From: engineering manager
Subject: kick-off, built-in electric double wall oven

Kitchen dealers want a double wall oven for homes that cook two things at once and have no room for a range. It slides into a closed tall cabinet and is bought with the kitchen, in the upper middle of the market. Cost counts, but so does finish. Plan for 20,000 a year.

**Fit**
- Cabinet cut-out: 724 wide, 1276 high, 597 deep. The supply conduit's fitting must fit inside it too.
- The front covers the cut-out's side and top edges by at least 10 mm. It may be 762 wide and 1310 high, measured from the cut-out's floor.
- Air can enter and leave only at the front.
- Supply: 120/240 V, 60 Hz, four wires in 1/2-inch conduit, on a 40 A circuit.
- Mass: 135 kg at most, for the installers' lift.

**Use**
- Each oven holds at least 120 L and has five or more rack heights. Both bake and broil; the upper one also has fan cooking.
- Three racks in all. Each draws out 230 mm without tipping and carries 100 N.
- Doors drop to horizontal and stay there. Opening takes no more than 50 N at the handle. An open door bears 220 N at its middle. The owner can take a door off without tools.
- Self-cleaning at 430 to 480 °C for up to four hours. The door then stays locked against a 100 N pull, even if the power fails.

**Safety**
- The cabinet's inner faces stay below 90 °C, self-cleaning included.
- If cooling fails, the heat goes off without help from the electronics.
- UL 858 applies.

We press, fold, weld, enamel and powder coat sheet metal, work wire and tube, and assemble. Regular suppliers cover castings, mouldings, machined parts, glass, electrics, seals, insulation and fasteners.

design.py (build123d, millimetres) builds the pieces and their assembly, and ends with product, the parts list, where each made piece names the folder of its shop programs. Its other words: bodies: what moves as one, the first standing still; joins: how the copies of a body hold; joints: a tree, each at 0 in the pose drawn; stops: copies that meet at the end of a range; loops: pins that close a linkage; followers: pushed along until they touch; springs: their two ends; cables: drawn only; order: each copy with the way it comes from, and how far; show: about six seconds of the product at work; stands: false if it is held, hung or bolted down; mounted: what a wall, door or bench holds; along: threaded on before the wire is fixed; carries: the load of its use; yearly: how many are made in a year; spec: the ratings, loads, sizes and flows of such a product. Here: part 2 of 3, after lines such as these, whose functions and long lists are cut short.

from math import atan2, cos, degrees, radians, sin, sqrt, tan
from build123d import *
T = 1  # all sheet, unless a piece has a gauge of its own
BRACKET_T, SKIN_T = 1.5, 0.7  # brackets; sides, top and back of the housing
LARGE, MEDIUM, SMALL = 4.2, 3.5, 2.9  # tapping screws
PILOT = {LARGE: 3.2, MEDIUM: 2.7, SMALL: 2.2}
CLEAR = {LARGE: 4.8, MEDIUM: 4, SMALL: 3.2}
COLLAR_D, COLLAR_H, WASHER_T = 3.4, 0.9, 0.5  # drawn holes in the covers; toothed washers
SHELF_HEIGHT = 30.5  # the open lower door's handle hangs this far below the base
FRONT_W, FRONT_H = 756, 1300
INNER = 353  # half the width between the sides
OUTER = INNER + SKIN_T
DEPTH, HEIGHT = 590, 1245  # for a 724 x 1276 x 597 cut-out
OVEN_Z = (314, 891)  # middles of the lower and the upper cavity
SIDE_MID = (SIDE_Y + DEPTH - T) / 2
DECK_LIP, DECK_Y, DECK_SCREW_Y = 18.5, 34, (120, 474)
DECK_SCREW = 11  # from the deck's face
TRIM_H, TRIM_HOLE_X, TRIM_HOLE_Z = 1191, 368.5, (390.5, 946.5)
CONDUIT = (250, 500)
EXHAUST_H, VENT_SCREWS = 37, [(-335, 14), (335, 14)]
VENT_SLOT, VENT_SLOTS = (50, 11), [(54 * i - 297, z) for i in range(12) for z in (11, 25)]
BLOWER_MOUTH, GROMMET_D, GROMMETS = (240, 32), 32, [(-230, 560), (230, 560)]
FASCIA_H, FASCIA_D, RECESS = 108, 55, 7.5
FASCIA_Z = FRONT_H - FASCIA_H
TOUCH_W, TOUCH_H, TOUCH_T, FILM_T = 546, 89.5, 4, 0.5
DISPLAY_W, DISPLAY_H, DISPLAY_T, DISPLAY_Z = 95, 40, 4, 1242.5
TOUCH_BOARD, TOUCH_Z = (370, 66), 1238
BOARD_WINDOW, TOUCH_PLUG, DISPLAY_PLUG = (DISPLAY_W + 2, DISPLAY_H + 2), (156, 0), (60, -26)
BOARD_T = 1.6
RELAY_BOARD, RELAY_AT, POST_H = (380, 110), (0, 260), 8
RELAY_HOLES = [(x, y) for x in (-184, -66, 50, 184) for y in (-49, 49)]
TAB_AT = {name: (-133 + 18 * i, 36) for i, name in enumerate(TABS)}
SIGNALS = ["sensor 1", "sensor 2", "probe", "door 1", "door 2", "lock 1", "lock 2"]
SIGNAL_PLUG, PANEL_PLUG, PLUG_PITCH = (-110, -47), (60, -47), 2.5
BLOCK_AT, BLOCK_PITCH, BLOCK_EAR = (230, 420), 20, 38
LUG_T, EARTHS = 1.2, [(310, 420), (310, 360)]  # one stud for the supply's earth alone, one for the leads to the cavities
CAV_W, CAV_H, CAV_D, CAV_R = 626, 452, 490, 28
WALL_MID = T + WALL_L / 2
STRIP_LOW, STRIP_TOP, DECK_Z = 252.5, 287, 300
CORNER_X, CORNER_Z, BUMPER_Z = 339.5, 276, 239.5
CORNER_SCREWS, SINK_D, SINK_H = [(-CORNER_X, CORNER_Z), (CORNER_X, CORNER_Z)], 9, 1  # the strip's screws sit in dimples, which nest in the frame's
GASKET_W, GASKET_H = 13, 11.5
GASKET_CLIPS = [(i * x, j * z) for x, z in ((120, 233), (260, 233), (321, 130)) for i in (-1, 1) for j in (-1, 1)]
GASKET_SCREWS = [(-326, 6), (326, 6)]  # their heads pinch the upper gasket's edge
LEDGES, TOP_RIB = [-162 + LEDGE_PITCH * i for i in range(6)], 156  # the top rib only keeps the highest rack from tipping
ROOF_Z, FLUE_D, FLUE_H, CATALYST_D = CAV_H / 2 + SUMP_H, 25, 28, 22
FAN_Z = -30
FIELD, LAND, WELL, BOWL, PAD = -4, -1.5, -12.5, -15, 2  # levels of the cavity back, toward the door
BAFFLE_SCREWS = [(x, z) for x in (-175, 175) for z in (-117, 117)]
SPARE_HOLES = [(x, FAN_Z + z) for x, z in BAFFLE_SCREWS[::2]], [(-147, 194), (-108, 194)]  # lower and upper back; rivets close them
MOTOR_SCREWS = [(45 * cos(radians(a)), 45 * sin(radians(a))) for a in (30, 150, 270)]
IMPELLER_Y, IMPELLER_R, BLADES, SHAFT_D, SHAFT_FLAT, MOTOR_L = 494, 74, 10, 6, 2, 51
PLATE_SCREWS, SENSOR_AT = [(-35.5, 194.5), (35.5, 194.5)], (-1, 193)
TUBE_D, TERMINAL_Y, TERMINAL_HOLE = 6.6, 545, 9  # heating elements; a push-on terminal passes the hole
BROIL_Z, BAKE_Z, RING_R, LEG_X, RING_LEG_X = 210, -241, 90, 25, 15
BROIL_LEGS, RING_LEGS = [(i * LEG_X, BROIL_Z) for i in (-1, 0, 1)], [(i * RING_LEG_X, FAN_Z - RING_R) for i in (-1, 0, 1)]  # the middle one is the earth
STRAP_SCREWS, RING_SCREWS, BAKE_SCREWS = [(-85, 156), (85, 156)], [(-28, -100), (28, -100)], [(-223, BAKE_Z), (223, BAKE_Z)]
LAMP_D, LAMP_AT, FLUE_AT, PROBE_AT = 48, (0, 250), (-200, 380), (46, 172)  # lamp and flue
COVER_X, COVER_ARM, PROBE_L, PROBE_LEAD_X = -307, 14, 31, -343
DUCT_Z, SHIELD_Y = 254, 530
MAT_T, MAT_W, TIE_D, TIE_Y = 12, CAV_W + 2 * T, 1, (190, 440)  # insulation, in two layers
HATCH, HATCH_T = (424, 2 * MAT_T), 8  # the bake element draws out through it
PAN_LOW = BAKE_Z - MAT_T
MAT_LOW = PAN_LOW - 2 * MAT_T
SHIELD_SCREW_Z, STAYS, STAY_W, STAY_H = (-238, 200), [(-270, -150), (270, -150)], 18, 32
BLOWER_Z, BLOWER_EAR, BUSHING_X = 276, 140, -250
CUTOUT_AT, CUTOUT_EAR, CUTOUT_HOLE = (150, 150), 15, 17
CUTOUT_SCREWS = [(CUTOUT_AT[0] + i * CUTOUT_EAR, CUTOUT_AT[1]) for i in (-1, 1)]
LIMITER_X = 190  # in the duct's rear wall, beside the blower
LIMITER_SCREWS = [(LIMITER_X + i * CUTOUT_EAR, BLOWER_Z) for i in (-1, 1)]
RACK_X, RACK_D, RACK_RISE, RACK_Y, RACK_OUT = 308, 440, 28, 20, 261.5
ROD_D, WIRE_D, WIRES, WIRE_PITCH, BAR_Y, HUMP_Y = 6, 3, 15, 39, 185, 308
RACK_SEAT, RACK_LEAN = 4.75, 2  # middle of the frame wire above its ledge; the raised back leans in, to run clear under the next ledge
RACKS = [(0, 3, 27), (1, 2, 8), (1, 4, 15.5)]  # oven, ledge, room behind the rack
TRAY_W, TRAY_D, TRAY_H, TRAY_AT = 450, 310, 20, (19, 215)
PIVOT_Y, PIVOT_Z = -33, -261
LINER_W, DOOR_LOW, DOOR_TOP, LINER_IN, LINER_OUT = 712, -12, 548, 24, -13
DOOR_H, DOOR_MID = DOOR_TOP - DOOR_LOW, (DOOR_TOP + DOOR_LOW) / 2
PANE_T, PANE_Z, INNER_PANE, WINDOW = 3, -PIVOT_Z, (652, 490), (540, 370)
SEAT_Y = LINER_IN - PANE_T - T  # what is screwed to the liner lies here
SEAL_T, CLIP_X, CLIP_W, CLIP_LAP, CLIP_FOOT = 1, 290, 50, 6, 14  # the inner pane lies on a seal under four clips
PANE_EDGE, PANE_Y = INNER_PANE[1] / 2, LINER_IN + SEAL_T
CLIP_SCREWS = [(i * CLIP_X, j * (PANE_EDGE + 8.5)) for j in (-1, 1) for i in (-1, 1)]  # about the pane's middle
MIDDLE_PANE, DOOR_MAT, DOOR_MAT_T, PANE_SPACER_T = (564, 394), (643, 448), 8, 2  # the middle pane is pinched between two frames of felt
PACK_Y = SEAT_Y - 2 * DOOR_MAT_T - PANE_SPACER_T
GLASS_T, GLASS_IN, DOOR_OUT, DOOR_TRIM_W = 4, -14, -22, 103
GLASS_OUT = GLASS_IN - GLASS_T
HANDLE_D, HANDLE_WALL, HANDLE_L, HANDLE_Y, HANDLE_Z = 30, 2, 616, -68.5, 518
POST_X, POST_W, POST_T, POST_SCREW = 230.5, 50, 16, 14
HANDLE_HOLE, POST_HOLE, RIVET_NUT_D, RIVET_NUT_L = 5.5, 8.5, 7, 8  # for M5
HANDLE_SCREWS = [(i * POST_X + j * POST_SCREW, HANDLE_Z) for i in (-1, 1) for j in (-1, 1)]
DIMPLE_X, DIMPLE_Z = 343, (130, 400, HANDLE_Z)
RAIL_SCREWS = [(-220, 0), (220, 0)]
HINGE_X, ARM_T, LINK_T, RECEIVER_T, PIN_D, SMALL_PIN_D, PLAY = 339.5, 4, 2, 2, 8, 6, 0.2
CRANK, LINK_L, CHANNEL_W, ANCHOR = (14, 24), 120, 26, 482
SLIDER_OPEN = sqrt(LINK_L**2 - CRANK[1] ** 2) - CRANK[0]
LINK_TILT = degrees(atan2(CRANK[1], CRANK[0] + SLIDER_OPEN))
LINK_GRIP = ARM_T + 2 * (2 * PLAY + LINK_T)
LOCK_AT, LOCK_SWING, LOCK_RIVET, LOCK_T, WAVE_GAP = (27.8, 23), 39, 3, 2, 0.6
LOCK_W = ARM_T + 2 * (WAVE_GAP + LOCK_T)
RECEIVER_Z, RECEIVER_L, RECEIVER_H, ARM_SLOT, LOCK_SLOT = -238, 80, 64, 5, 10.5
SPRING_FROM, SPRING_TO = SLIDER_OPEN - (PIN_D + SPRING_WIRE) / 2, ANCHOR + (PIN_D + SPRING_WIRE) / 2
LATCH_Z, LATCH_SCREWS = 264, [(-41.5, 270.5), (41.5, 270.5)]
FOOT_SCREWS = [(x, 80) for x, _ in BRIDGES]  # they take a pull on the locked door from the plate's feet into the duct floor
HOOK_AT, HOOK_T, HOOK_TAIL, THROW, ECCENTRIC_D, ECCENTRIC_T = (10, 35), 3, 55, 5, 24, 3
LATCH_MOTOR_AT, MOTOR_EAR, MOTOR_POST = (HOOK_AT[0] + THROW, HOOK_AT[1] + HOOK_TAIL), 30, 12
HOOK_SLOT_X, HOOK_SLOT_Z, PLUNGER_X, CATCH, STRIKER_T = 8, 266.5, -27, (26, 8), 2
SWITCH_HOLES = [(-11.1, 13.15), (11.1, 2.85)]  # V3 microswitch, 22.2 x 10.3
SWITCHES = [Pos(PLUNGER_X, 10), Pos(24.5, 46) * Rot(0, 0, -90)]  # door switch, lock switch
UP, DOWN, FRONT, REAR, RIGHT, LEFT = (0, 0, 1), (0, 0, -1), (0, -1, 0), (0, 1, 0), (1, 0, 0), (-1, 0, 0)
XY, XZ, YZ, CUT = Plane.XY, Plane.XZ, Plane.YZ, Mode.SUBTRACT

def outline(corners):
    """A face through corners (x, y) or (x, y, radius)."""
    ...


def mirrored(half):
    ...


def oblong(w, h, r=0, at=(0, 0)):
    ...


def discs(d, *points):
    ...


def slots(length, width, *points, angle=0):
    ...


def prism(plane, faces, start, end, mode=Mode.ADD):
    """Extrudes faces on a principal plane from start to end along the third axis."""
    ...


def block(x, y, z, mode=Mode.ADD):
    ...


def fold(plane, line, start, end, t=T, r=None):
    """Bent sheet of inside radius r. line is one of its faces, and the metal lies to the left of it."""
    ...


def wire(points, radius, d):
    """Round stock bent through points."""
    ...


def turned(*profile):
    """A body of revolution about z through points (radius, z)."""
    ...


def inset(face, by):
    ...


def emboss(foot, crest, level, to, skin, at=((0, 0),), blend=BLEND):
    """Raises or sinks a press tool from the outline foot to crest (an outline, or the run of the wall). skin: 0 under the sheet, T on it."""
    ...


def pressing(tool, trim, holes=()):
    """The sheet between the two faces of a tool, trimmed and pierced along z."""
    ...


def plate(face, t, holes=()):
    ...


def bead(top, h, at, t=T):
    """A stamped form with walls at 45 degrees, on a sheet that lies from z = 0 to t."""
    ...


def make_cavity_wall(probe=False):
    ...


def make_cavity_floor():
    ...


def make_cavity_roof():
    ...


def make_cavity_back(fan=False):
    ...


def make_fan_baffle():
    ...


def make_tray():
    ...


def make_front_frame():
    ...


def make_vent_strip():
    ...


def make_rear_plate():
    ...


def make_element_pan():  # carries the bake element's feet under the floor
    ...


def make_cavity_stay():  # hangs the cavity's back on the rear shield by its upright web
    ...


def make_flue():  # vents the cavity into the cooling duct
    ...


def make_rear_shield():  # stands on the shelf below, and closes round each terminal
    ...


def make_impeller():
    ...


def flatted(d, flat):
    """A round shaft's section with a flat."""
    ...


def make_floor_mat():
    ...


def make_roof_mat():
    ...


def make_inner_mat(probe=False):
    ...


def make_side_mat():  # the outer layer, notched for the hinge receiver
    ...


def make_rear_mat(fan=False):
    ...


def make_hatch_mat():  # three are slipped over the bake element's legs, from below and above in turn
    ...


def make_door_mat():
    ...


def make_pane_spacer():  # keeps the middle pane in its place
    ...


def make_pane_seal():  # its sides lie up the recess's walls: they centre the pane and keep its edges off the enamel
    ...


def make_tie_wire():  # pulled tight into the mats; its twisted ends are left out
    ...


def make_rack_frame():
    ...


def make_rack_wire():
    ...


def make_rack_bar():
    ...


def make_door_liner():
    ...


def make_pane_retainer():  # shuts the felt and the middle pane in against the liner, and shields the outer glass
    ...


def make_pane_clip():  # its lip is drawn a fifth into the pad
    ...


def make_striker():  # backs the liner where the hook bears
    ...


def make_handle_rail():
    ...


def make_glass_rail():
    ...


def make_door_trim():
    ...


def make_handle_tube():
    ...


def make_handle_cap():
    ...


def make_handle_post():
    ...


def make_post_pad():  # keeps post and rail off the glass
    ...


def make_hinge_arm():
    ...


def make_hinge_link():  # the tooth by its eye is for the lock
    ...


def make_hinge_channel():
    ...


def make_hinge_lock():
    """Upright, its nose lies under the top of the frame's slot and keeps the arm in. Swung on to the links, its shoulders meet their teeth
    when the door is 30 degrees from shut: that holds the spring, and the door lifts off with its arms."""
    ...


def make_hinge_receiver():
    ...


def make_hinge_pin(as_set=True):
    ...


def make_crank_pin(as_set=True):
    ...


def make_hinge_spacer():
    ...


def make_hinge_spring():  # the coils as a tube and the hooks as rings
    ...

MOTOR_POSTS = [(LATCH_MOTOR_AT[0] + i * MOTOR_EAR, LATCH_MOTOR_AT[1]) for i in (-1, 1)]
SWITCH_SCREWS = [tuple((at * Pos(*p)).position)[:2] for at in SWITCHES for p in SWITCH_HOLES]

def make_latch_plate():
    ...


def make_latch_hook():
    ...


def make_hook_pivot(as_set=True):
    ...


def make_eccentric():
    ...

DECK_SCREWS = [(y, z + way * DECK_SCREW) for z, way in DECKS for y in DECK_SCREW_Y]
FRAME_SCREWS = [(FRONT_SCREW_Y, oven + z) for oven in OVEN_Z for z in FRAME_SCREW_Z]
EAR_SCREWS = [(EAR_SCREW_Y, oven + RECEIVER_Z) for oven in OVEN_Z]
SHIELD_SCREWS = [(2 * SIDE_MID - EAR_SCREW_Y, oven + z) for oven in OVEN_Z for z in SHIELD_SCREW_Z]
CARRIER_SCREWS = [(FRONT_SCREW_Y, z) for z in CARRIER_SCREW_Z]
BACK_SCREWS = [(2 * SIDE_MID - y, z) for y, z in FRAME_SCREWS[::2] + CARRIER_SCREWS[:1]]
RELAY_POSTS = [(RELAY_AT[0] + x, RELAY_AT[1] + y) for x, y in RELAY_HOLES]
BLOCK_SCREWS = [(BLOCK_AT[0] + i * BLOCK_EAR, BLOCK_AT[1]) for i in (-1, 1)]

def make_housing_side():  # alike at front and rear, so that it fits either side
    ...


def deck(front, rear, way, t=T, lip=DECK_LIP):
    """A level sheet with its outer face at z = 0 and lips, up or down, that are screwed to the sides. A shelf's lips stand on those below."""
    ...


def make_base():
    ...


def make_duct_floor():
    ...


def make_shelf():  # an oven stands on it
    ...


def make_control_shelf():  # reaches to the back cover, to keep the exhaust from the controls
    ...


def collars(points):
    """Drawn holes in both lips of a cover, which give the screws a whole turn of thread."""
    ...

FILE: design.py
def make_top_cover():
    with BuildPart() as top:
        deck(1, DEPTH, -1, SKIN_T)
        collars([(y, -DECK_SCREW) for y in DECK_SCREW_Y])
        prism(XY, discs(22.2, CONDUIT) + slots(60, 5, *[(20 * i, 70) for i in range(-12, 13)], angle=90), -T, 0, CUT)  # knockout for 1/2-inch conduit
    return top.part

def make_back_cover():
    with BuildPart() as back:
        fold(XY, [(INNER, DEPTH - 26), (INNER, DEPTH), (-INNER, DEPTH), (-INNER, DEPTH - 26)], T, HEIGHT - SKIN_T, SKIN_T)
        prism(XZ, discs(5, (0, 20)), DEPTH - T, DEPTH, CUT)  # for the die's pilot
        collars(BACK_SCREWS)
    return back.part


# ======== Trims: the installer screws the side ones to the cabinet

TRIM_DIMPLE_D, TRIM_DIMPLE_H, CABINET_HOLE = 7.5, 1.5, 5


def trim_holes(hand):
    return [(hand * (TRIM_HOLE_X - OUTER), z) for z in TRIM_HOLE_Z]


def make_side_trim(hand):  # lies face down, about the outside of its corner
    leg, holes = FRONT_W / 2 - OUTER, trim_holes(hand)
    with BuildPart() as trim:
        fold(XZ, [(0, 30), (0, 0), (hand * leg, 0)][::hand], 0, TRIM_H, r=3)
        bead(*discs(TRIM_DIMPLE_D, (0, 0)), TRIM_DIMPLE_H, holes)
        prism(XY, discs(CABINET_HOLE, *holes), 0, 5, CUT)
        prism(YZ, discs(CLEAR[LARGE], *[(z, y) for y, z in FRAME_SCREWS]), -T, T, CUT)
    return trim.part


def make_bottom_vent():  # its hood keeps the exhaust from the door's inlets
    with BuildPart() as vent:
        fold(YZ, [(-22, 0), (0, 0), (0, EXHAUST_H + T), (-16, EXHAUST_H + T)], -FRONT_W / 2, FRONT_W / 2)
        prism(XZ, slots(*VENT_SLOT, *VENT_SLOTS) + discs(CLEAR[LARGE], *VENT_SCREWS), -T, 0, CUT)
    return vent.part


# ======== Control panel

def fascia_tool(skin):
    with BuildPart() as tool:
        block((T - skin - FRONT_W / 2, FRONT_W / 2 - T + skin), (-60, FASCIA_H - T + skin), (-80, skin))
        fillet(tool.edges().filter_by_position(Axis.Z, -60, 5).filter_by_position(Axis.Y, -50, 200), 2 + skin)
        emboss(oblong(TOUCH_W + 2 * RECESS + 3, TOUCH_H + RECESS + 41.5, 15, (0, (TOUCH_H + RECESS - 38.5) / 2)), RECESS, 0, -RECESS, skin, blend=2)
    return tool.part


def fascia_trim():
    half = FRONT_W / 2
    return outline(mirrored([(half + 1, 0), (half + 1, FASCIA_H - 3.2), (half - 3.2, FASCIA_H - 3.2), (half - 3.2, FASCIA_H + 1)]))


def fascia_holes():
    return [oblong(TOUCH_BOARD[0] + 6, TOUCH_BOARD[1] + 4, 3, (0, TOUCH_Z - FASCIA_Z))]


def make_fascia():
    return split(pressing(fascia_tool, fascia_trim(), fascia_holes()), XY.offset(T - FASCIA_D))


def make_fascia_carrier():
    low, high = FASCIA_Z, FRONT_H - T
    with BuildPart() as carrier:
        fold(YZ, [(RECESS + T - FASCIA_D, low), (0, low), (0, high), (-25, high)], 3 - INNER, INNER - 3)
        block((T - FRONT_W / 2, FRONT_W / 2 - T), (RECESS + T - FASCIA_D, -4), (low, low + T))
        fold(XY, [(-INNER, 30), (-INNER, -T), (INNER, -T), (INNER, 30)], low + 5, HEIGHT - 3)
        prism(XY, slots(*VENT_SLOT, *[(x, -z - 6) for x, z in VENT_SLOTS]), low, low + T, CUT)  # room air comes in here,
        prism(XZ, [oblong(340, 32, 6, (0, low + 30)), oblong(560, 18, 6, (0, HEIGHT + 14))], -T, 0, CUT)  # and goes on to the controls and round the housing
        prism(YZ, discs(PILOT[LARGE], *CARRIER_SCREWS), -INNER, INNER, CUT)
    return carrier.part


def make_touch_board():
    return plate(oblong(*TOUCH_BOARD, 2), BOARD_T, [oblong(*BOARD_WINDOW, 2, (0, DISPLAY_Z - TOUCH_Z))])


def make_relay_board():
    return plate(oblong(*RELAY_BOARD, 2), BOARD_T, discs(3.2, *RELAY_HOLES))


def touch_face():
    return outline(mirrored([(TOUCH_W / 2, 0), (TOUCH_W / 2, TOUCH_H, 7)]))


def make_touch_film():  # adhesive on both sides: it bonds the glass to the fascia and the board to the glass
    return plate(touch_face(), FILM_T, [oblong(DISPLAY_W + 1, DISPLAY_H + 1, 1, (0, DISPLAY_Z - FASCIA_Z))])


# ======== Bought: glass and seals

def make_touch_glass():
    return plate(touch_face(), TOUCH_T)


def make_display():
    return plate(oblong(DISPLAY_W, DISPLAY_H, 1), DISPLAY_T)


def make_outer_glass():
    return plate(oblong(FRONT_W - 5, DOOR_H - 4, 2, (0, DOOR_MID)), GLASS_T, discs(8, *HANDLE_SCREWS))


def make_pane(size):
    return plate(oblong(*size, 5), PANE_T)


def make_clip_pad():
    with BuildPart() as pad:
        fold(YZ, [(PANE_Y - PANE_T, PANE_EDGE), (PANE_Y, PANE_EDGE), (PANE_Y, PANE_EDGE - CLIP_LAP)], -CLIP_W / 2, CLIP_W / 2, SEAL_T, 0.1)
    return pad.part


def make_catalyst():  # burns off the smoke in the flue; its fine cells are drawn as seven
    return plate(*discs(CATALYST_D, (0, 0)), 20, discs(5, (0, 0), *[(6 * cos(radians(a)), 6 * sin(radians(a))) for a in range(0, 360, 60)]))


def make_trim_tape():
    return plate(oblong(60, DOOR_H - 40), GLASS_OUT - DOOR_OUT - T)


def barb(d, points, side):
    """Barbed stems through a sheet that lies from z = 0 to side * T."""
    with Locations(*points):
        turned((0, 0), (d / 2, 0), (d / 2, side * T), (d / 2 + 0.5, side * T), (d / 4, side * 5), (0, side * 5))


def make_gasket():
    mouth = oblong(CAV_W + 3, CAV_H + 1, CAV_R + 3)
    with BuildPart() as gasket:
        prism(XY, inset(mouth, -GASKET_W), 0, GASKET_H)
        prism(XY, mouth, 0, GASKET_H, CUT)
        fillet(gasket.edges().group_by(Axis.Z)[-1], GASKET_W / 2 - 0.5)
        barb(3, GASKET_CLIPS, -1)
    return gasket.part


def make_bumper():
    high = -PIVOT_Y - LINER_IN
    with BuildPart() as bumper:
        turned((0, 0), (5.5, 0), (5, high, 1), (0, high))
        barb(4, [(0, 0)], -1)
    return bumper.part



def tabs(points, start, end=None):
    prism(XZ, [oblong(6.3, 0.8, at=p) for p in points], start, end or start + 8)


def hairpins(z, rear, front):
    half = [(LEG_X, TERMINAL_Y - 8), (LEG_X, rear), (200, rear), (200, front), (125, front), (125, rear - 55), (45, rear - 55), (45, front)]
    wire([(x, y, z) for x, y in mirrored(half)], 25, TUBE_D)
    tabs([(-LEG_X, z), (LEG_X, z)], TERMINAL_Y - 8)

def make_broil_element():  # hangs on two screws in the roof and two in the rear plate, all reached from the cavity
    y = STRAP_SCREWS[0][1]
    with BuildPart() as element:
        hairpins(BROIL_Z, 455, 70)
        prism(XY, oblong(410, 12, at=(0, y - 16)), BROIL_Z + 2, BROIL_Z + 4.5)
        for x, _ in STRAP_SCREWS:
            fold(YZ, [(y + 7, ROOF_Z), (y - 12, ROOF_Z), (y - 12, BROIL_Z + 3)], x - 7, x + 7)
        prism(XY, discs(CLEAR[LARGE], *STRAP_SCREWS), ROOF_Z - T, ROOF_Z, CUT)
        block((-LEG_X, LEG_X), (CAV_D - 12, CAV_D - 6), (BROIL_Z - 0.4, BROIL_Z + 0.4))
        tabs(BROIL_LEGS[1:2], CAV_D - 6, TERMINAL_Y)  # earth
    return element.part


def make_bake_element():  # two carriers with feet keep its tube off the pan and the floor; it draws out by its flange
    y = SHIELD_Y + T
    with BuildPart() as element:
        hairpins(BAKE_Z, 440, 60)
        for at in (120, 330):
            prism(XZ, [oblong(412, 10, at=(0, BAKE_Z))] + [oblong(8, MAT_T - T, at=(x, (BAKE_Z + PAN_LOW + T) / 2)) for x in (-165, 0, 165)], at, at + T)
        prism(XZ, oblong(412, HATCH[1] - 2, at=(0, BAKE_Z)), y - 3 * HATCH_T - T, y - 3 * HATCH_T)  # keeps the hatch's felt against the flange
        prism(XZ, oblong(HATCH[0] + 40, HATCH[1] + 16, 3, (0, BAKE_Z)), y, y + T)
        prism(XZ, discs(CLEAR[LARGE], *BAKE_SCREWS), y, y + T, CUT)
        tabs([(0, BAKE_Z)], y + T, TERMINAL_Y)  # earth
    return element.part


def make_ring_element():  # two turns in series, the second drawn as a closed ring
    floor, y, pitch = CAV_D - WELL, CAV_D + 4, 9
    half = [(RING_LEG_X, TERMINAL_Y - 8, -RING_R), (RING_LEG_X, y, -RING_R), (RING_R, y, -RING_R), (RING_R, y, RING_R)]
    with BuildPart() as element:
        wire(mirrored(half), [10, 62, RING_R - 1, RING_R - 1, 62, 10], TUBE_D)
        with Locations((0, y - pitch)):
            Torus(RING_R, TUBE_D / 2, rotation=(90, 0, 0))
        prism(XZ, [oblong(3, 3, at=(i * RING_R * cos(radians(30)), RING_R / 2)) for i in (-1, 1)], y - pitch, y)
        block((-35, 35), (floor - T, floor), (-RING_R - 14.5, -RING_R + 7))
        prism(XZ, discs(CLEAR[MEDIUM], *RING_SCREWS), floor - T, floor, CUT)
        tabs([(-RING_LEG_X, -RING_R), (RING_LEG_X, -RING_R)], TERMINAL_Y - 8)
        tabs([(0, -RING_R)], floor, TERMINAL_Y)  # earth
    return element.part


def make_fan_motor():  # sits on the rear shield, in the blowers' draught; only its shaft passes the felt
    y = SHIELD_Y + T
    with BuildPart() as motor:
        prism(XZ, discs(108, (0, 0)), y, y + 2)
        prism(XZ, discs(26, (0, 0)), y, y + MOTOR_L)
        block((-30, 30), (y + 17, y + 39), (-30, 50))
        block((-18, 18), (y + 11, y + 45), (28, 54))
        prism(XY, [oblong(6.3, 0.8, at=(x, y + 28)) for x in (-10, 10)], 54, 62)
        prism(XZ, discs(8.1, (0, 0)), y, y + MOTOR_L - 3, CUT)
        prism(XZ, discs(CLEAR[LARGE], *MOTOR_SCREWS), y, y + 2, CUT)
    return motor.part


def make_fan_shaft():
    with BuildPart() as shaft:
        prism(XZ, discs(8, (0, 0)), IMPELLER_Y, SHIELD_Y + T + MOTOR_L - 3.1)
        prism(XZ, flatted(SHAFT_D, SHAFT_FLAT), IMPELLER_Y - T, IMPELLER_Y)
        prism(XZ, discs(SHAFT_D, (0, 0)), IMPELLER_Y - 8, IMPELLER_Y - T)  # M6
        block((SHAFT_FLAT, SHAFT_D), (IMPELLER_Y - 8, IMPELLER_Y), (-4, 4), CUT)
    return shaft.part


def make_blower():  # draws from the duct and blows downward; its rotor is drawn as a standing drum
    y = SHIELD_Y + T
    with BuildPart() as blower:
        prism(YZ, oblong(54, 56, 6, (y + 27, -8)), -124, 124)
        block((-150, 150), (y, y + T), (-20, 20))
        prism(YZ, [oblong(50, 52, 5, (y + 27, -8)), oblong(10, BLOWER_MOUTH[1], at=(y, 0)), oblong(36, 10, at=(y + 28, -36))], -120, 120, CUT)
        prism(YZ, discs(44, (y + 28, -8)), -124, 124)
        block((124, 170), (y + 14, y + 42), (-36, -8))
        tabs([(140, -22), (156, -22)], y + 42)
        prism(XZ, discs(CLEAR[LARGE], (-BLOWER_EAR, 0), (BLOWER_EAR, 0)), y, y + T, CUT)
    return blower.part


def make_sensor():  # its flange is clamped under the rear plate
    face = CAV_D - PAD - T
    with BuildPart() as sensor:
        prism(XZ, discs(4, SENSOR_AT), face - 60, face)
        prism(XZ, oblong(84, 14, 3, (0, PLATE_SCREWS[0][1])), face, face + T)
        prism(XZ, discs(9, SENSOR_AT), face, TERMINAL_Y)
        prism(XZ, discs(CLEAR[SMALL], *PLATE_SCREWS), face, face + T, CUT)
    return sensor.part


def make_cutout():  # its stem passes the felt and feels the cavity's back
    y = SHIELD_Y + T
    with BuildPart() as cutout:
        prism(XZ, discs(16, (0, 0)), y - T, y + 11)
        prism(XZ, discs(6, (0, 0)), CAV_D - FIELD + T, y)
        prism(XZ, slots(2 * CUTOUT_EAR + 9, 10, (0, 0)), y, y + T)
        tabs([(0, -4), (0, 4)], y + 11)
        prism(XZ, discs(CLEAR[MEDIUM], (-CUTOUT_EAR, 0), (CUTOUT_EAR, 0)), y, y + T, CUT)
    return cutout.part


def make_limiter():  # its cap stands in the duct's air, and opens the oven's line if the cooling stops; a button between its tabs resets it
    y = SHIELD_Y + T
    with BuildPart() as limiter:
        prism(XZ, discs(16, (0, 0)), y - 4, y + 11)
        prism(XZ, discs(4, (0, 0)), y + 11, y + 15)
        prism(XZ, slots(2 * CUTOUT_EAR + 9, 10, (0, 0)), y, y + T)
        tabs([(0, -4), (0, 4)], y + 11)
        prism(XZ, discs(CLEAR[MEDIUM], (-CUTOUT_EAR, 0), (CUTOUT_EAR, 0)), y, y + T, CUT)
    return limiter.part


def make_lamp():  # for a 48 mm cut-out in enamelled sheet; the lens unscrews from inside the cavity
    r = LAMP_D / 2
    with BuildPart() as lamp:
        turned((0, -12), (r, -12, 6), (r + 3, 0), (r, 0), (r, T + 0.3), (r + 0.8, T + 0.3), (r - 2, 8), (r - 2, 30), (0, 30))
        prism(XY, [oblong(6.3, 0.8, at=(x, 0)) for x in (-8, 8)], 30, 38)
    return lamp.part


def make_probe_socket():
    with BuildPart() as socket:
        turned((3.2, 2), (10, 2), (10, 0), (5, 0), (5, -PROBE_L), (0, -PROBE_L), (0, 2 - PROBE_L), (3.2, 2 - PROBE_L))  # M10 x 0.75, for a 6.35 mm jack, 30.5 long
        for y in (-8, 5):
            block((4, COVER_ARM + 3), (y, y + 3), (0, 2))
            block((COVER_ARM - 3, COVER_ARM + 3), (y, y + 3), (0, 9))
        prism(XZ, discs(2, (COVER_ARM, COVER_X + CAV_W / 2)), -8, 8)
    return socket.part


def make_probe_cover():
    with BuildPart() as cover:
        prism(XZ, discs(23, (COVER_ARM, 0)) + [oblong(8, 9.6, at=(4, 0))], -0.5, 0.5)
        prism(XY, discs(4.6, (0, 0)), -4.8, 4.8)
        prism(XZ, discs(11, (COVER_ARM, 0)), -4, 0)
        fillet(cover.edges().group_by(Axis.Y)[0], 3)
        prism(XY, discs(2.1, (0, 0)), -5, 5, CUT)
    return cover.part


def make_latch_motor():
    with BuildPart() as motor:
        prism(XY, discs(50, (0, 0)), 0, 18)
        prism(XY, slots(2 * MOTOR_EAR + 9, 10, (0, 0)), 0, T)
        tabs([(-5, 9), (5, 9)], 24)
        prism(XY, discs(9.1, (0, 0)), 0, 10, CUT)
        prism(XY, discs(3.4, (-MOTOR_EAR, 0), (MOTOR_EAR, 0)), 0, T, CUT)
    return motor.part


def make_latch_shaft():
    with BuildPart() as shaft:
        prism(XY, flatted(7, 2.5), T + PLAY, T + ECCENTRIC_T + PLAY)
        prism(XY, discs(9, (0, 0)), T + ECCENTRIC_T + PLAY, MOTOR_POST + 9.9)
    return shaft.part


def make_switch():
    with BuildPart() as switch:
        block((-14, 14), (0, 16), (0, 10))
        tabs([(-5, 5), (5, 5)], 16)
        block((-2.1, 2.1), (0, 13), (0.9, 5.1), CUT)
        prism(XY, discs(3.1, *SWITCH_HOLES), 0, 10, CUT)
    return switch.part


def make_plunger(reach, cap=False):
    with BuildPart() as plunger:
        block((-2, 2), (3 * cap - reach, 6), (1, 5))
        if cap:
            prism(XZ, oblong(5, 10, 2, (0, 1.5)), -reach, 5 - reach)
            fillet(plunger.edges().group_by(Axis.Y)[0], 1.5)
    return plunger.part


def make_terminal_block():
    with BuildPart() as terminals:
        block((-BLOCK_EAR - 6, BLOCK_EAR + 6), (-8, 8), (0, 3))
        block((-31, 31), (-16, 16), (0, 18))
        for i in (-1, 0, 1):
            block((i * BLOCK_PITCH - 8, i * BLOCK_PITCH + 8), (-16, 16), (10, 18), CUT)
        prism(XY, discs(CLEAR[LARGE], (-BLOCK_EAR, 0), (BLOCK_EAR, 0)), 0, 3, CUT)
    return terminals.part


def make_bushing(d, high, t=T):
    with BuildPart() as bushing:
        turned((d / 2 - 2.5, high), (d / 2 + 2, high), (d / 2 + 2, 0), (d / 2, 0), (d / 2, -t), (d / 2 + 0.5, -t), (d / 2 - 1, -7), (d / 2 - 2.5, -7))
    return bushing.part


def make_conduit_elbow():  # its clamp and the flexible conduit to the junction box are left out
    neck = make_bushing(22.2, 16, SKIN_T)
    with BuildPart() as elbow:
        add(neck)
        prism(XZ, discs(25, (0, 15)), -14, 40)
        prism(XZ, discs(18, (0, 15)), -9, 40, CUT)
        prism(XY, discs(17.2, (0, 0)), 0, 15, CUT)
    return elbow.part


# ======== Bought: fasteners

def make_screw(d, length, head_d, head_h, point=0):
    with BuildPart() as screw:
        tip = [(d / 2, 0.8 * d - length), (0.1 * d, -length)] if point else [(d / 2, 0.5 - length), (d / 2 - 0.45, -length)]
        turned((0, head_h), (0.32 * head_d, head_h), (head_d / 2, 0.5 * head_h), (head_d / 2, 0), (d / 2, 0), *tip, (0, -length))
        prism(XY, [oblong(d, 0.8), oblong(0.8, d)], 0.45 * head_h, head_h, CUT)
    return screw.part


def make_tapping_screw(d, length=9.5):
    return make_screw(d, length, round(1.9 * d, 1), round(0.83 * d, 1), point=True)


def make_nut(d, across, high):
    corner = across / sqrt(3)
    return plate(outline([(corner * cos(radians(a)), corner * sin(radians(a))) for a in range(0, 360, 60)]), high, discs(d, (0, 0)))


def make_washer(d):
    return plate(*discs(2 * d, (0, 0)), WASHER_T, discs(d + 0.3, (0, 0)))


def make_wave_washer():  # DIN 137 for M3, pressed nearly flat
    return plate(*discs(7, (0, 0)), WASHER_T, discs(3.2, (0, 0)))


def make_rivet_nut():  # its bulge inside the tube is left out
    r = RIVET_NUT_D / 2
    with BuildPart() as nut:
        turned((2.5, 0.5), (r + 0.4, 0.5), (r + 0.4, 0), (r, 0), (r, -RIVET_NUT_L), (2.5, -RIVET_NUT_L))
    return nut.part


def make_standoff(length):
    return plate(*discs(4.2, (0, 0)), length, discs(3, (0, 0)))


def make_rivet(d, grip):
    with BuildPart() as rivet:
        head = [(0, 0.6 * d), (0.4 * d, 0.5 * d), (0.7 * d, 0.28 * d), (0.875 * d, 0), (d / 2, 0)]
        turned(*head, *[(r, -grip - z) for r, z in head[::-1]])
    return rivet.part


# ======== Where the pieces go. Oven 1 is the lower one; of two sides, the left comes first.

FACE, SIDEWAYS = Rot(90, 0, 0), YZ.location  # a piece's z toward the cook, or to the right
HOUSING = Pos(0, 0, SHELF_HEIGHT)
OVENS = LOWER, UPPER = [HOUSING * Pos(0, 0, z) for z in OVEN_Z]
FAN = UPPER * Pos(0, 0, FAN_Z)
DOORS = [oven * Pos(0, PIVOT_Y, PIVOT_Z) * FACE for oven in OVENS]
WINDOWS = [door * Pos(0, 0, PANE_Z) for door in DOORS]
ARMS = [oven * Pos(i * HINGE_X, PIVOT_Y, PIVOT_Z) for oven in OVENS for i in (-1, 1)]
HINGES = [arm * FACE for arm in ARMS]
LATCHES = [oven * Pos(0, 0, LATCH_Z) for oven in OVENS]
RACK_AT = [OVENS[oven] * Pos(0, RACK_Y, LEDGES[ledge] + RACK_SEAT) for oven, ledge, _ in RACKS]
CONTROLS = UPPER * Pos(0, 0, DECK_Z)
RELAYS = CONTROLS * Pos(*RELAY_AT, POST_H - T)
WALLS = [Plane((i * (CAV_W / 2 + T), WALL_MID, 0), (0, -i, 0), (-i, 0, 0)).location for i in (-1, 1)]
INNER_MATS = [Pos(x, 0) * SIDEWAYS for x in (-MAT_W / 2 - MAT_T, MAT_W / 2)]
PROBE = UPPER * Plane((-CAV_W / 2, *PROBE_AT), REAR, RIGHT).location
COVER = UPPER * Pos(COVER_X, PROBE_AT[0] + COVER_ARM, PROBE_AT[1])
TOUCH = HOUSING * Plane((0, RECESS - FASCIA_D, TOUCH_Z), LEFT, REAR).location
BOTH_WAYS = [Rot(0, 180, 0), Rot()]
CLIPS = [Pos(i * CLIP_X, 0) * way for way in BOTH_WAYS for i in (-1, 1)]


def copies(piece, homes, *places):
    return [home * place * piece for home in homes for place in places or [Pos()]]


def heads(way, level, points):
    """Places for screws whose heads face one way and bear at one level; points gives the other two coordinates."""
    axis = [abs(v) for v in way].index(1)
    return [Plane((*p[:axis], level, *p[axis:]), z_dir=way).location for p in points]


def either_side(x, points):
    return heads(LEFT, -x, points) + heads(RIGHT, x, points)


SIDE_SCREWS = DECK_SCREWS + EAR_SCREWS + SHIELD_SCREWS + CARRIER_SCREWS + BACK_SCREWS
DIMPLES = [(i * DIMPLE_X, z) for i in (-1, 1) for z in DIMPLE_Z]
BLOWER_SCREWS = [(-BLOWER_EAR, BLOWER_Z), (BLOWER_EAR, BLOWER_Z)]

if __name__ == "__main__":
    large, medium, m3 = make_tapping_screw(LARGE), make_tapping_screw(MEDIUM), make_screw(3, 6, 5.6, 2.4)
    short, wall, switch = make_tapping_screw(MEDIUM, 6.5), make_cavity_wall(), make_switch()
    assembly = Compound(children=[
        HOUSING * make_base(),  # Base-1
        *copies(make_housing_side(), [HOUSING], *[Plane((i * INNER, SIDE_MID, 0), (0, i, 0), (i, 0, 0)).location for i in (-1, 1)]),  # Housing side
        *copies(make_duct_floor(), OVENS, Pos(0, 0, DUCT_Z)),  # Duct floor
        *copies(make_shelf(), OVENS, Pos(0, 0, MAT_LOW)),  # Shelf
        CONTROLS * make_control_shelf(),  # Control shelf-1
        *copies(make_bushing(GROMMET_D, 2), [CONTROLS], *[Pos(*p) for p in GROMMETS]),  # Harness grommet
        *copies(make_rear_shield(), OVENS),  # Rear shield
        HOUSING * Pos(0, 0, HEIGHT) * make_top_cover(),  # Top cover-1
        HOUSING * make_back_cover(),  # Back cover-1
        HOUSING * Plane((-OUTER, 0, 0), LEFT, REAR).location * make_side_trim(1),  # Left trim-1
        HOUSING * Plane((OUTER, 0, 0), LEFT, REAR).location * make_side_trim(-1),  # Right trim-1
        HOUSING * make_bottom_vent(),  # Bottom vent-1
        *copies(large, [HOUSING], *either_side(OUTER, SIDE_SCREWS)),  # Housing screw
        *copies(large, [HOUSING], *either_side(OUTER + T, FRAME_SCREWS)),  # Trim screw
        *copies(large, [HOUSING], *heads(FRONT, -T, VENT_SCREWS)),  # Vent screw

        *copies(make_front_frame(), OVENS),  # Front frame
        *copies(make_cavity_floor(), OVENS, Pos(0, WALL_MID, -CAV_H / 2 - T)),  # Cavity floor
        *copies(make_cavity_roof(), OVENS, Pos(0, WALL_MID, CAV_H / 2 + T) * Rot(0, 180, 0)),  # Cavity roof
        *[at * wall for at in (LOWER * WALLS[0], LOWER * WALLS[1], UPPER * WALLS[1])],  # Cavity wall
        UPPER * WALLS[0] * make_cavity_wall(probe=True),  # Probe wall-1
        LOWER * Pos(0, CAV_D + T) * FACE * make_cavity_back(),  # Lower cavity back-1
        UPPER * Pos(0, CAV_D + T) * FACE * make_cavity_back(fan=True),  # Upper cavity back-1
        *[oven * at * make_rivet(3, T) for oven, level, holes in zip(OVENS, (LAND, FIELD), SPARE_HOLES) for at in heads(FRONT, CAV_D - level, holes)],  # Blanking rivet
        *copies(make_element_pan(), OVENS),  # Element pan
        *copies(make_cavity_stay(), OVENS, *[Pos(x, 0, z) for x, z in STAYS]),  # Cavity stay
        *copies(large, OVENS, *heads(REAR, SHIELD_Y + T, STAYS)),  # Stay screw
        *copies(make_flue(), OVENS, Pos(*FLUE_AT, ROOF_Z + T)),  # Flue
        *copies(make_catalyst(), OVENS, Pos(*FLUE_AT, ROOF_Z + T)),  # Catalyst
        *copies(make_hinge_receiver(), OVENS, *[way * Pos(HINGE_X, 0, i * RECEIVER_Z) for way, i in zip(BOTH_WAYS, (-1, 1))]),  # Hinge receiver
        *copies(make_vent_strip(), OVENS),  # Vent strip
        *copies(large, OVENS, *heads(FRONT, SINK_H - T, CORNER_SCREWS)),  # Strip screw
        *copies(make_gasket(), OVENS, FACE),  # Gasket
        *copies(medium, [UPPER], *heads(FRONT, 0, GASKET_SCREWS)),  # Gasket screw
        *copies(make_bumper(), [UPPER], *heads(FRONT, 0, [(-CORNER_X, BUMPER_Z), (CORNER_X, BUMPER_Z)])),  # Bumper
        *copies(make_floor_mat(), OVENS, *[Pos(0, 0, MAT_LOW + i * MAT_T) for i in (1, 0)]),  # Floor insulation
        *copies(make_roof_mat(), OVENS, *[Pos(0, 0, DUCT_Z - i * MAT_T) for i in (2, 1)]),  # Roof insulation
        *[at * make_inner_mat() for at in (LOWER * INNER_MATS[0], LOWER * INNER_MATS[1], UPPER * INNER_MATS[1])],  # Inner insulation
        UPPER * INNER_MATS[0] * make_inner_mat(probe=True),  # Probe insulation-1
        *copies(make_side_mat(), OVENS, *[Pos(i * MAT_T, 0) * at for i, at in zip((-1, 1), INNER_MATS)]),  # Side insulation
        *copies(make_rear_mat(), [LOWER], *[Pos(0, SHIELD_Y - i * MAT_T) * FACE for i in (1, 0)]),  # Lower rear insulation
        *copies(make_rear_mat(fan=True), [UPPER], *[Pos(0, SHIELD_Y - i * MAT_T) * FACE for i in (1, 0)]),  # Upper rear insulation

        *copies(make_hatch_mat(), OVENS, *[Pos(0, SHIELD_Y + T - i * HATCH_T, BAKE_Z) * Rot(0, 180 * i, 0) * FACE for i in range(3)]),  # Hatch insulation
        *copies(make_tie_wire(), OVENS, *[Pos(0, y) for y in TIE_Y]),  # Tie wire

        *copies(make_bake_element(), OVENS),  # Bake element
        *copies(large, OVENS, *heads(REAR, SHIELD_Y + 2 * T, BAKE_SCREWS)),  # Bake screw
        *copies(make_broil_element(), OVENS),  # Broil element
        *copies(large, OVENS, *heads(DOWN, ROOF_Z - T, STRAP_SCREWS)),  # Broil screw
        *copies(make_rear_plate(), OVENS, Pos(0, CAV_D - PAD - T) * FACE),  # Rear plate
        *copies(make_sensor(), OVENS),  # Sensor
        *copies(make_tapping_screw(SMALL), OVENS, *heads(FRONT, CAV_D - PAD - 2 * T, PLATE_SCREWS)),  # Sensor screw
        *copies(make_lamp(), OVENS, Pos(*LAMP_AT, ROOF_Z)),  # Lamp
        *copies(make_cutout(), OVENS, Pos(CUTOUT_AT[0], 0, CUTOUT_AT[1])),  # Thermal cutout
        *copies(medium, OVENS, *heads(REAR, SHIELD_Y + 2 * T, CUTOUT_SCREWS)),  # Cutout screw
        *copies(make_blower(), OVENS, Pos(0, 0, BLOWER_Z)),  # Blower
        *copies(large, OVENS, *heads(REAR, SHIELD_Y + 2 * T, BLOWER_SCREWS)),  # Blower screw
        *copies(make_limiter(), OVENS, Pos(LIMITER_X, 0, BLOWER_Z)),  # Duct limiter
        *copies(medium, OVENS, *heads(REAR, SHIELD_Y + 2 * T, LIMITER_SCREWS)),  # Limiter screw
        *copies(make_bushing(16, 2), OVENS, *heads(REAR, SHIELD_Y + T, [(BUSHING_X, BLOWER_Z)])),  # Cable bushing
        *copies(make_bushing(8, 2), [UPPER], *heads(REAR, SHIELD_Y + T, [(PROBE_LEAD_X, PROBE_AT[1])])),  # Probe bushing
        PROBE * make_probe_socket(),  # Probe socket-1
        PROBE * Pos(0, 0, -T - 5) * make_nut(10, 16, 5),  # Probe nut-1
        COVER * make_probe_cover(),  # Probe cover-1

        FAN * make_ring_element(),  # Ring element-1
        *copies(short, [FAN], *heads(FRONT, CAV_D - WELL - T, RING_SCREWS)),  # Ring screw
        FAN * make_fan_motor(),  # Fan motor-1
        FAN * make_fan_shaft(),  # Fan shaft-1
        *copies(large, [FAN], *heads(REAR, SHIELD_Y + T + 2, MOTOR_SCREWS)),  # Fan motor screw
        FAN * Pos(0, IMPELLER_Y) * FACE * make_impeller(),  # Impeller-1
        FAN * Pos(0, IMPELLER_Y - T) * FACE * make_washer(SHAFT_D),  # Impeller washer-1
        FAN * Pos(0, IMPELLER_Y - T - WASHER_T) * FACE * make_nut(SHAFT_D, 10, 5.2),  # Impeller nut-1
        FAN * Pos(0, CAV_D - LAND) * FACE * make_fan_baffle(),  # Fan baffle-1
        *copies(medium, [FAN], *heads(FRONT, CAV_D - LAND - T, BAFFLE_SCREWS)),  # Baffle screw

        *copies(make_rack_frame(), RACK_AT),  # Rack frame
        *copies(make_rack_bar(), RACK_AT, Pos(0, BAR_Y)),  # Rack bar
        *copies(make_rack_wire(), RACK_AT, *[Pos(WIRE_PITCH * (i - WIRES // 2), 0) for i in range(WIRES)]),  # Rack wire
        RACK_AT[1] * Pos(*TRAY_AT, ROD_D / 2 + WIRE_D) * make_tray(),  # Tray-1

        *copies(make_latch_plate(), OVENS),  # Latch plate
        *copies(large, OVENS, *heads(FRONT, SINK_H - T, LATCH_SCREWS)),  # Latch screw
        *copies(short, OVENS, *heads(UP, DUCT_Z + 2 * T, FOOT_SCREWS)),  # Latch foot screw
        *copies(make_latch_hook(), LATCHES, Pos(*HOOK_AT, T + PLAY / 2)),  # Latch hook
        *copies(make_hook_pivot(), LATCHES, Pos(*HOOK_AT, T + HOOK_T + PLAY)),  # Hook pivot
        *copies(make_eccentric(), LATCHES, Pos(*LATCH_MOTOR_AT, T + PLAY / 2)),  # Eccentric
        *copies(make_standoff(MOTOR_POST), LATCHES, *[Pos(*p) for p in MOTOR_POSTS]),  # Motor standoff
        *copies(make_latch_motor(), LATCHES, Pos(*LATCH_MOTOR_AT, MOTOR_POST)),  # Latch motor
        *copies(make_latch_shaft(), LATCHES, Pos(*LATCH_MOTOR_AT)),  # Latch shaft
        *copies(m3, LATCHES, *heads(UP, MOTOR_POST + T, MOTOR_POSTS)),  # Latch motor screw
        *copies(switch, LATCHES, Pos(0, 0, T) * SWITCHES[0]),  # Door switch
        *copies(make_plunger(24, cap=True), LATCHES, Pos(0, 0, T) * SWITCHES[0]),  # Door plunger
        *copies(switch, LATCHES, Pos(0, 0, T) * SWITCHES[1]),  # Lock switch
        *copies(make_plunger(6.2), LATCHES, Pos(0, 0, T) * SWITCHES[1]),  # Lock plunger
        *copies(make_tapping_screw(SMALL, 16), LATCHES, *heads(UP, T + 10, SWITCH_SCREWS)),  # Switch screw

        *copies(make_door_liner(), DOORS, Plane((0, LINER_IN - T, 0), LEFT, REAR).location),  # Door liner
        *copies(make_pane_seal(), WINDOWS, Pos(0, PANE_Y - PANE_T) * FACE),  # Pane seal
        *copies(make_pane(INNER_PANE), WINDOWS, Pos(0, PANE_Y) * FACE),  # Inner glass
        *copies(make_clip_pad(), WINDOWS, *CLIPS),  # Clip pad
        *copies(make_pane_clip(), WINDOWS, *CLIPS),  # Pane clip
        *copies(medium, WINDOWS, *heads(REAR, SEAT_Y + 2 * T, CLIP_SCREWS)),  # Clip screw
        *copies(make_pane_retainer(), WINDOWS),  # Pane retainer
        *copies(make_door_mat(), WINDOWS, *[Pos(0, y) * FACE for y in (PACK_Y + DOOR_MAT_T, SEAT_Y)]),  # Door insulation
        *copies(make_pane_spacer(), WINDOWS, Pos(0, SEAT_Y - DOOR_MAT_T) * FACE),  # Pane spacer
        *copies(make_striker(), DOORS, Pos(HOOK_SLOT_X, LINER_IN - T, HOOK_SLOT_Z - PIVOT_Z) * FACE),  # Striker
        *copies(make_pane(MIDDLE_PANE), WINDOWS, Pos(0, (SEAT_Y + PACK_Y + PANE_T) / 2) * FACE),  # Middle glass
        *copies(make_outer_glass(), DOORS, Pos(0, GLASS_IN) * FACE),  # Outer glass
        *copies(make_trim_tape(), DOORS, *[Pos(i * 335, GLASS_OUT, DOOR_MID) * FACE for i in (-1, 1)]),  # Trim tape
        *copies(make_door_trim(), DOORS, *[Pos(0, 0, DOOR_MID) * way for way in BOTH_WAYS]),  # Door trim
        *copies(make_handle_rail(), DOORS),  # Handle rail
        *copies(make_glass_rail(), DOORS),  # Glass rail
        *copies(short, DOORS, *heads(REAR, SEAT_Y + T, DIMPLES)),  # Liner screw
        *copies(medium, DOORS, *heads(DOWN, DOOR_LOW, RAIL_SCREWS)),  # Rail screw
        *copies(make_handle_tube(), DOORS, Pos(0, HANDLE_Y, HANDLE_Z)),  # Handle tube
        *copies(make_handle_cap(), DOORS, *either_side(HANDLE_L / 2 - BRACKET_T, [(HANDLE_Y, HANDLE_Z)])),  # Handle cap
        *copies(make_handle_post(), DOORS, *[Pos(i * POST_X, HANDLE_Y, HANDLE_Z) for i in (-1, 1)]),  # Handle post
        *copies(make_post_pad(), DOORS, *[Pos(i * POST_X, y, HANDLE_Z) * FACE for y in (GLASS_OUT, GLASS_IN + T) for i in (-1, 1)]),  # Post pad
        *copies(make_rivet_nut(), DOORS, *heads(REAR, HANDLE_Y + HANDLE_D / 2, HANDLE_SCREWS)),  # Handle nut
        *copies(make_screw(5, 50, 9.5, 3.7), DOORS, *heads(REAR, GLASS_IN + T + BRACKET_T, HANDLE_SCREWS)),  # Handle screw

        *copies(make_hinge_arm(), ARMS, Pos(-ARM_T / 2, 0) * SIDEWAYS),  # Hinge arm
        *copies(make_hinge_link(), ARMS, *[Pos(x, *CRANK) * Rot(180 + LINK_TILT, 0, 0) * SIDEWAYS for x in (-LINK_GRIP / 2, LINK_GRIP / 2 - LINK_T)]),  # Hinge link
        *copies(make_crank_pin(), ARMS, Pos(LINK_GRIP / 2, *CRANK) * SIDEWAYS),  # Crank pin
        *copies(make_hinge_channel(), HINGES),  # Hinge channel
        *copies(make_hinge_pin(), HINGES, *heads(RIGHT, (CHANNEL_W + PLAY) / 2, [(0, 0), (0, SLIDER_OPEN), (0, ANCHOR)])),  # Hinge pin
        *copies(make_hinge_spacer(), HINGES, *either_side(ARM_T / 2 + PLAY, [(0, 0)])),  # Hinge spacer
        *copies(make_hinge_spring(), HINGES, Pos(0, 0, SPRING_FROM) * Rot(0, 0, 90)),  # Hinge spring
        *copies(make_hinge_lock(), ARMS, Pos(0, *LOCK_AT)),  # Hinge lock
        *copies(make_wave_washer(), ARMS, *either_side(ARM_T / 2, [LOCK_AT])),  # Lock washer
        *copies(make_rivet(LOCK_RIVET, LOCK_W), ARMS, Pos(LOCK_W / 2, *LOCK_AT) * SIDEWAYS),  # Lock rivet

        HOUSING * Pos(0, T - FASCIA_D, FASCIA_Z) * FACE * make_fascia(),  # Fascia-1
        HOUSING * make_fascia_carrier(),  # Fascia carrier-1
        HOUSING * Pos(0, RECESS - FASCIA_D, FASCIA_Z) * FACE * make_touch_film(),  # Touch film-1
        HOUSING * Pos(0, RECESS - FASCIA_D - FILM_T, FASCIA_Z) * FACE * make_touch_glass(),  # Touch glass-1
        HOUSING * Pos(0, RECESS - FASCIA_D - FILM_T + DISPLAY_T, DISPLAY_Z) * FACE * make_display(),  # Display-1
        TOUCH * make_touch_board(),  # Touch board-1
        RELAYS * make_relay_board(),  # Relay board-1
        *copies(make_standoff(POST_H), [CONTROLS], *[Pos(*p, -T) for p in RELAY_POSTS]),  # Board standoff
        *copies(m3, [RELAYS], *heads(UP, BOARD_T, RELAY_HOLES)),  # Board screw
        CONTROLS * Pos(*BLOCK_AT) * make_terminal_block(),  # Terminal block-1
        *copies(large, [CONTROLS], *heads(UP, 3, BLOCK_SCREWS)),  # Terminal screw
        *copies(plate(*discs(4, (0, 0)), 10), [CONTROLS], *heads(UP, -T, EARTHS)),  # Earth stud
        *copies(plate(*slots(18, 9, (0, 4.5), angle=90), LUG_T, discs(4.3, (0, 0))), [CONTROLS], *[Pos(*p) for p in EARTHS]),  # Earth terminal
        *copies(make_washer(4), [CONTROLS], *heads(UP, LUG_T, EARTHS)),  # Earth washer
        *copies(make_nut(4, 7, 3.2), [CONTROLS], *heads(UP, LUG_T + WASHER_T, EARTHS)),  # Earth nut
        HOUSING * Pos(*CONDUIT, HEIGHT) * make_conduit_elbow(),  # Conduit elbow-1
    ])


# ======== Wiring

def spot(home, *at):
    return [round(v, 2) for v in (home * Pos(*at)).position]


def cable(d, colour, *stops):  # silicone under glass braid, with push-on or crimped ends that are left out
    return {"d": d, "finish": f"{colour} silicone", "through": [["frame", at, way] for at, way in stops]}

def harness():
    """L1 - element relay - element - cut-out - duct limiter - line-break relay - L2. An oven's broil relay is fed by the rest contact of its bake relay, so that
    19 A is the most that returns through a cut-out and its limiter. Motors and lamps lie between a fused relay and neutral; the two blowers always run together."""
    tab = {name: spot(RELAYS, *at, BOARD_T) for name, at in TAB_AT.items()}
    plug = {name: [spot(RELAYS, SIGNAL_PLUG[0] + PLUG_PITCH * (2 * i + j), SIGNAL_PLUG[1], BOARD_T) for j in (0, 1)] for i, name in enumerate(SIGNALS)}
    pole = {name: spot(CONTROLS, BLOCK_AT[0] + BLOCK_PITCH * i, BLOCK_AT[1] - 8, 10) for i, name in ((-1, "L1"), (0, "N"), (1, "L2"))}
    earth, bond = (spot(CONTROLS, x, y + 12, LUG_T) for x, y in EARTHS)
    over, chase, cables, risers = SHELF_HEIGHT + HEIGHT - 14, DEPTH - 22, [], []
    down_to = lambda end: [([end[0], end[1] + 25, over], FRONT), (end, DOWN)]
    jumper = lambda start, end: [(start, UP), ([start[0], start[1] - 25, over], FRONT), *down_to(end)]
    for n, oven in enumerate(OVENS, 1):
        duct = [(spot(oven, BUSHING_X, y, BLOWER_Z), REAR) for y in (SHIELD_Y - 40, SHIELD_Y + 10)]
        pair = lambda x, y, z, half, way=REAR, then=(): [[(spot(oven, x + i * half, y, z), way), *then] for i in (-1, 1)]
        cutout, limiter = ([(spot(oven, x, SHIELD_Y + 20, z + i), REAR) for i in (-4, 4)] for x, z in (CUTOUT_AT, (LIMITER_X, BLOWER_Z)))
        heaters = {f"bake {n}": (BAKE_Z, LEG_X), f"broil {n}": (BROIL_Z, LEG_X)}
        loads = {"blowers": pair(148, SHIELD_Y + 51, BLOWER_Z - 22, 8, UP), "lamps": pair(*LAMP_AT, ROOF_Z + 38, 8, REAR, duct),
                 f"latch {n}": pair(LATCH_MOTOR_AT[0], LATCH_MOTOR_AT[1] + 32, LATCH_Z + MOTOR_POST + 9, 5, REAR, duct)}
        signals = {f"sensor {n}": pair(SENSOR_AT[0], TERMINAL_Y, SENSOR_AT[1], 2)}
        for name, switch_at, way in zip(("door", "lock"), SWITCHES, (REAR, RIGHT)):
            round_motor = (spot(oven, 70 if way == RIGHT else -70, 140, BLOWER_Z), REAR)
            signals[f"{name} {n}"] = [[(spot(LATCHES[n - 1] * switch_at, x, 24, T + 5), way), round_motor, *duct] for x in (-5, 5)]
        if oven is UPPER:
            heaters["ring"], loads["fan"] = (FAN_Z - RING_R, RING_LEG_X), pair(0, SHIELD_Y + T + 28, FAN_Z + 62, 10, UP)
            signals["probe"] = pair(-CAV_W / 2 - PROBE_L, *PROBE_AT, 0, REAR, [(spot(oven, PROBE_LEAD_X, y, PROBE_AT[1]), REAR) for y in (90, SHIELD_Y + 10)])
        for name, (level, half) in heaters.items():
            feed, back = pair(0, TERMINAL_Y, level, half)
            risers += [(3.5, "red", feed, tab[name]), (3.5, "green", [(spot(oven, 0, TERMINAL_Y, level), REAR)], bond)]  # enamel insulates: each sheath has its own earth
            x, _, z = back[0][0]
            cables.append(cable(3.5, "orange", *back, ([x + 25, chase, z], RIGHT), (spot(oven, CUTOUT_AT[0] - 25, chase, CUTOUT_AT[1] - 4), RIGHT), (cutout[0][0], FRONT)))
        cables.append(cable(3.5, "black", cutout[1], (spot(oven, LIMITER_X, chase, BLOWER_Z - 60), UP), (limiter[0][0], FRONT)))
        risers.append((3.5, "black", limiter[1:], tab[f"break {n}"]))
        for name, (feed, back) in loads.items():
            risers += [(2, "blue", feed, tab[name]), (2, "white", back, pole["N"])]
        risers += [(1.5, "violet", start, end) for name in signals for start, end in zip(signals[name], plug[name])]
        cables += [cable(3.5, "black", *jumper(pole[line], tab[f"{line} {n}"])) for line in ("L1", "L2")]
    lanes = [[spot(CONTROLS, x + 4 * i, y + 4 * j, 0) for i in range(-2, 3) for j in range(-2, 3)] for x, y in GROMMETS]  # two bundles climb the chase
    for d, colour, start, end in risers:
        (x, _, z), _ = start[-1]
        lane, y, shelf = lanes[x > -100].pop()
        across = [([x + (lane - x) / 8, chase, z + 8], RIGHT if lane > x else LEFT)] * (abs(lane - x) > 60)
        climb = across + [([lane, y, z + 30], UP)] * (z < over - 120) + [([lane, y, shelf + h], UP) for h in (-8, 5)] + [([lane, y - 35, over], FRONT)]
        cables.append(cable(d, colour, *start, *climb, *down_to(end)))
    cables.append(cable(2, "white", *jumper(pole["N"], tab["N"])))
    cables.append(cable(4, "grey", (spot(TOUCH, *TOUCH_PLUG, BOARD_T), REAR), (spot(HOUSING, -TOUCH_PLUG[0], 10, 1225), REAR),
                        (spot(RELAYS, PANEL_PLUG[0] - 25, PANEL_PLUG[1], 25), RIGHT), (spot(RELAYS, *PANEL_PLUG, BOARD_T), DOWN)))
    cables.append(cable(2, "grey", (spot(TOUCH, DISPLAY_W / 2 - 10, -10, DISPLAY_T - FILM_T), REAR), (spot(TOUCH, *DISPLAY_PLUG, BOARD_T), FRONT)))
    whip = [(spot(HOUSING, *CONDUIT, HEIGHT - 5), UP), *[(spot(HOUSING, CONDUIT[0], CONDUIT[1] + y, HEIGHT + 15), REAR) for y in (20, 80)]]
    for end, colour in (*zip(pole.values(), ("black", "white", "red")), (earth, "green")):
        cables.append(cable(5, colour, (end, UP), *whip))
    return cables


# ======== The product

def of(name, count=1, group=0):
    """The names of one group of copies."""
    return [f"{name}-{group * count + i + 1}" for i in range(count)]


def put(names, way, travel):
    return {"put": [names] if isinstance(names, str) else names, "from": way, "travel": travel}


def group(name, first, *steps):
    return {"group": name, "steps": [{"put": [first]}, *steps]}
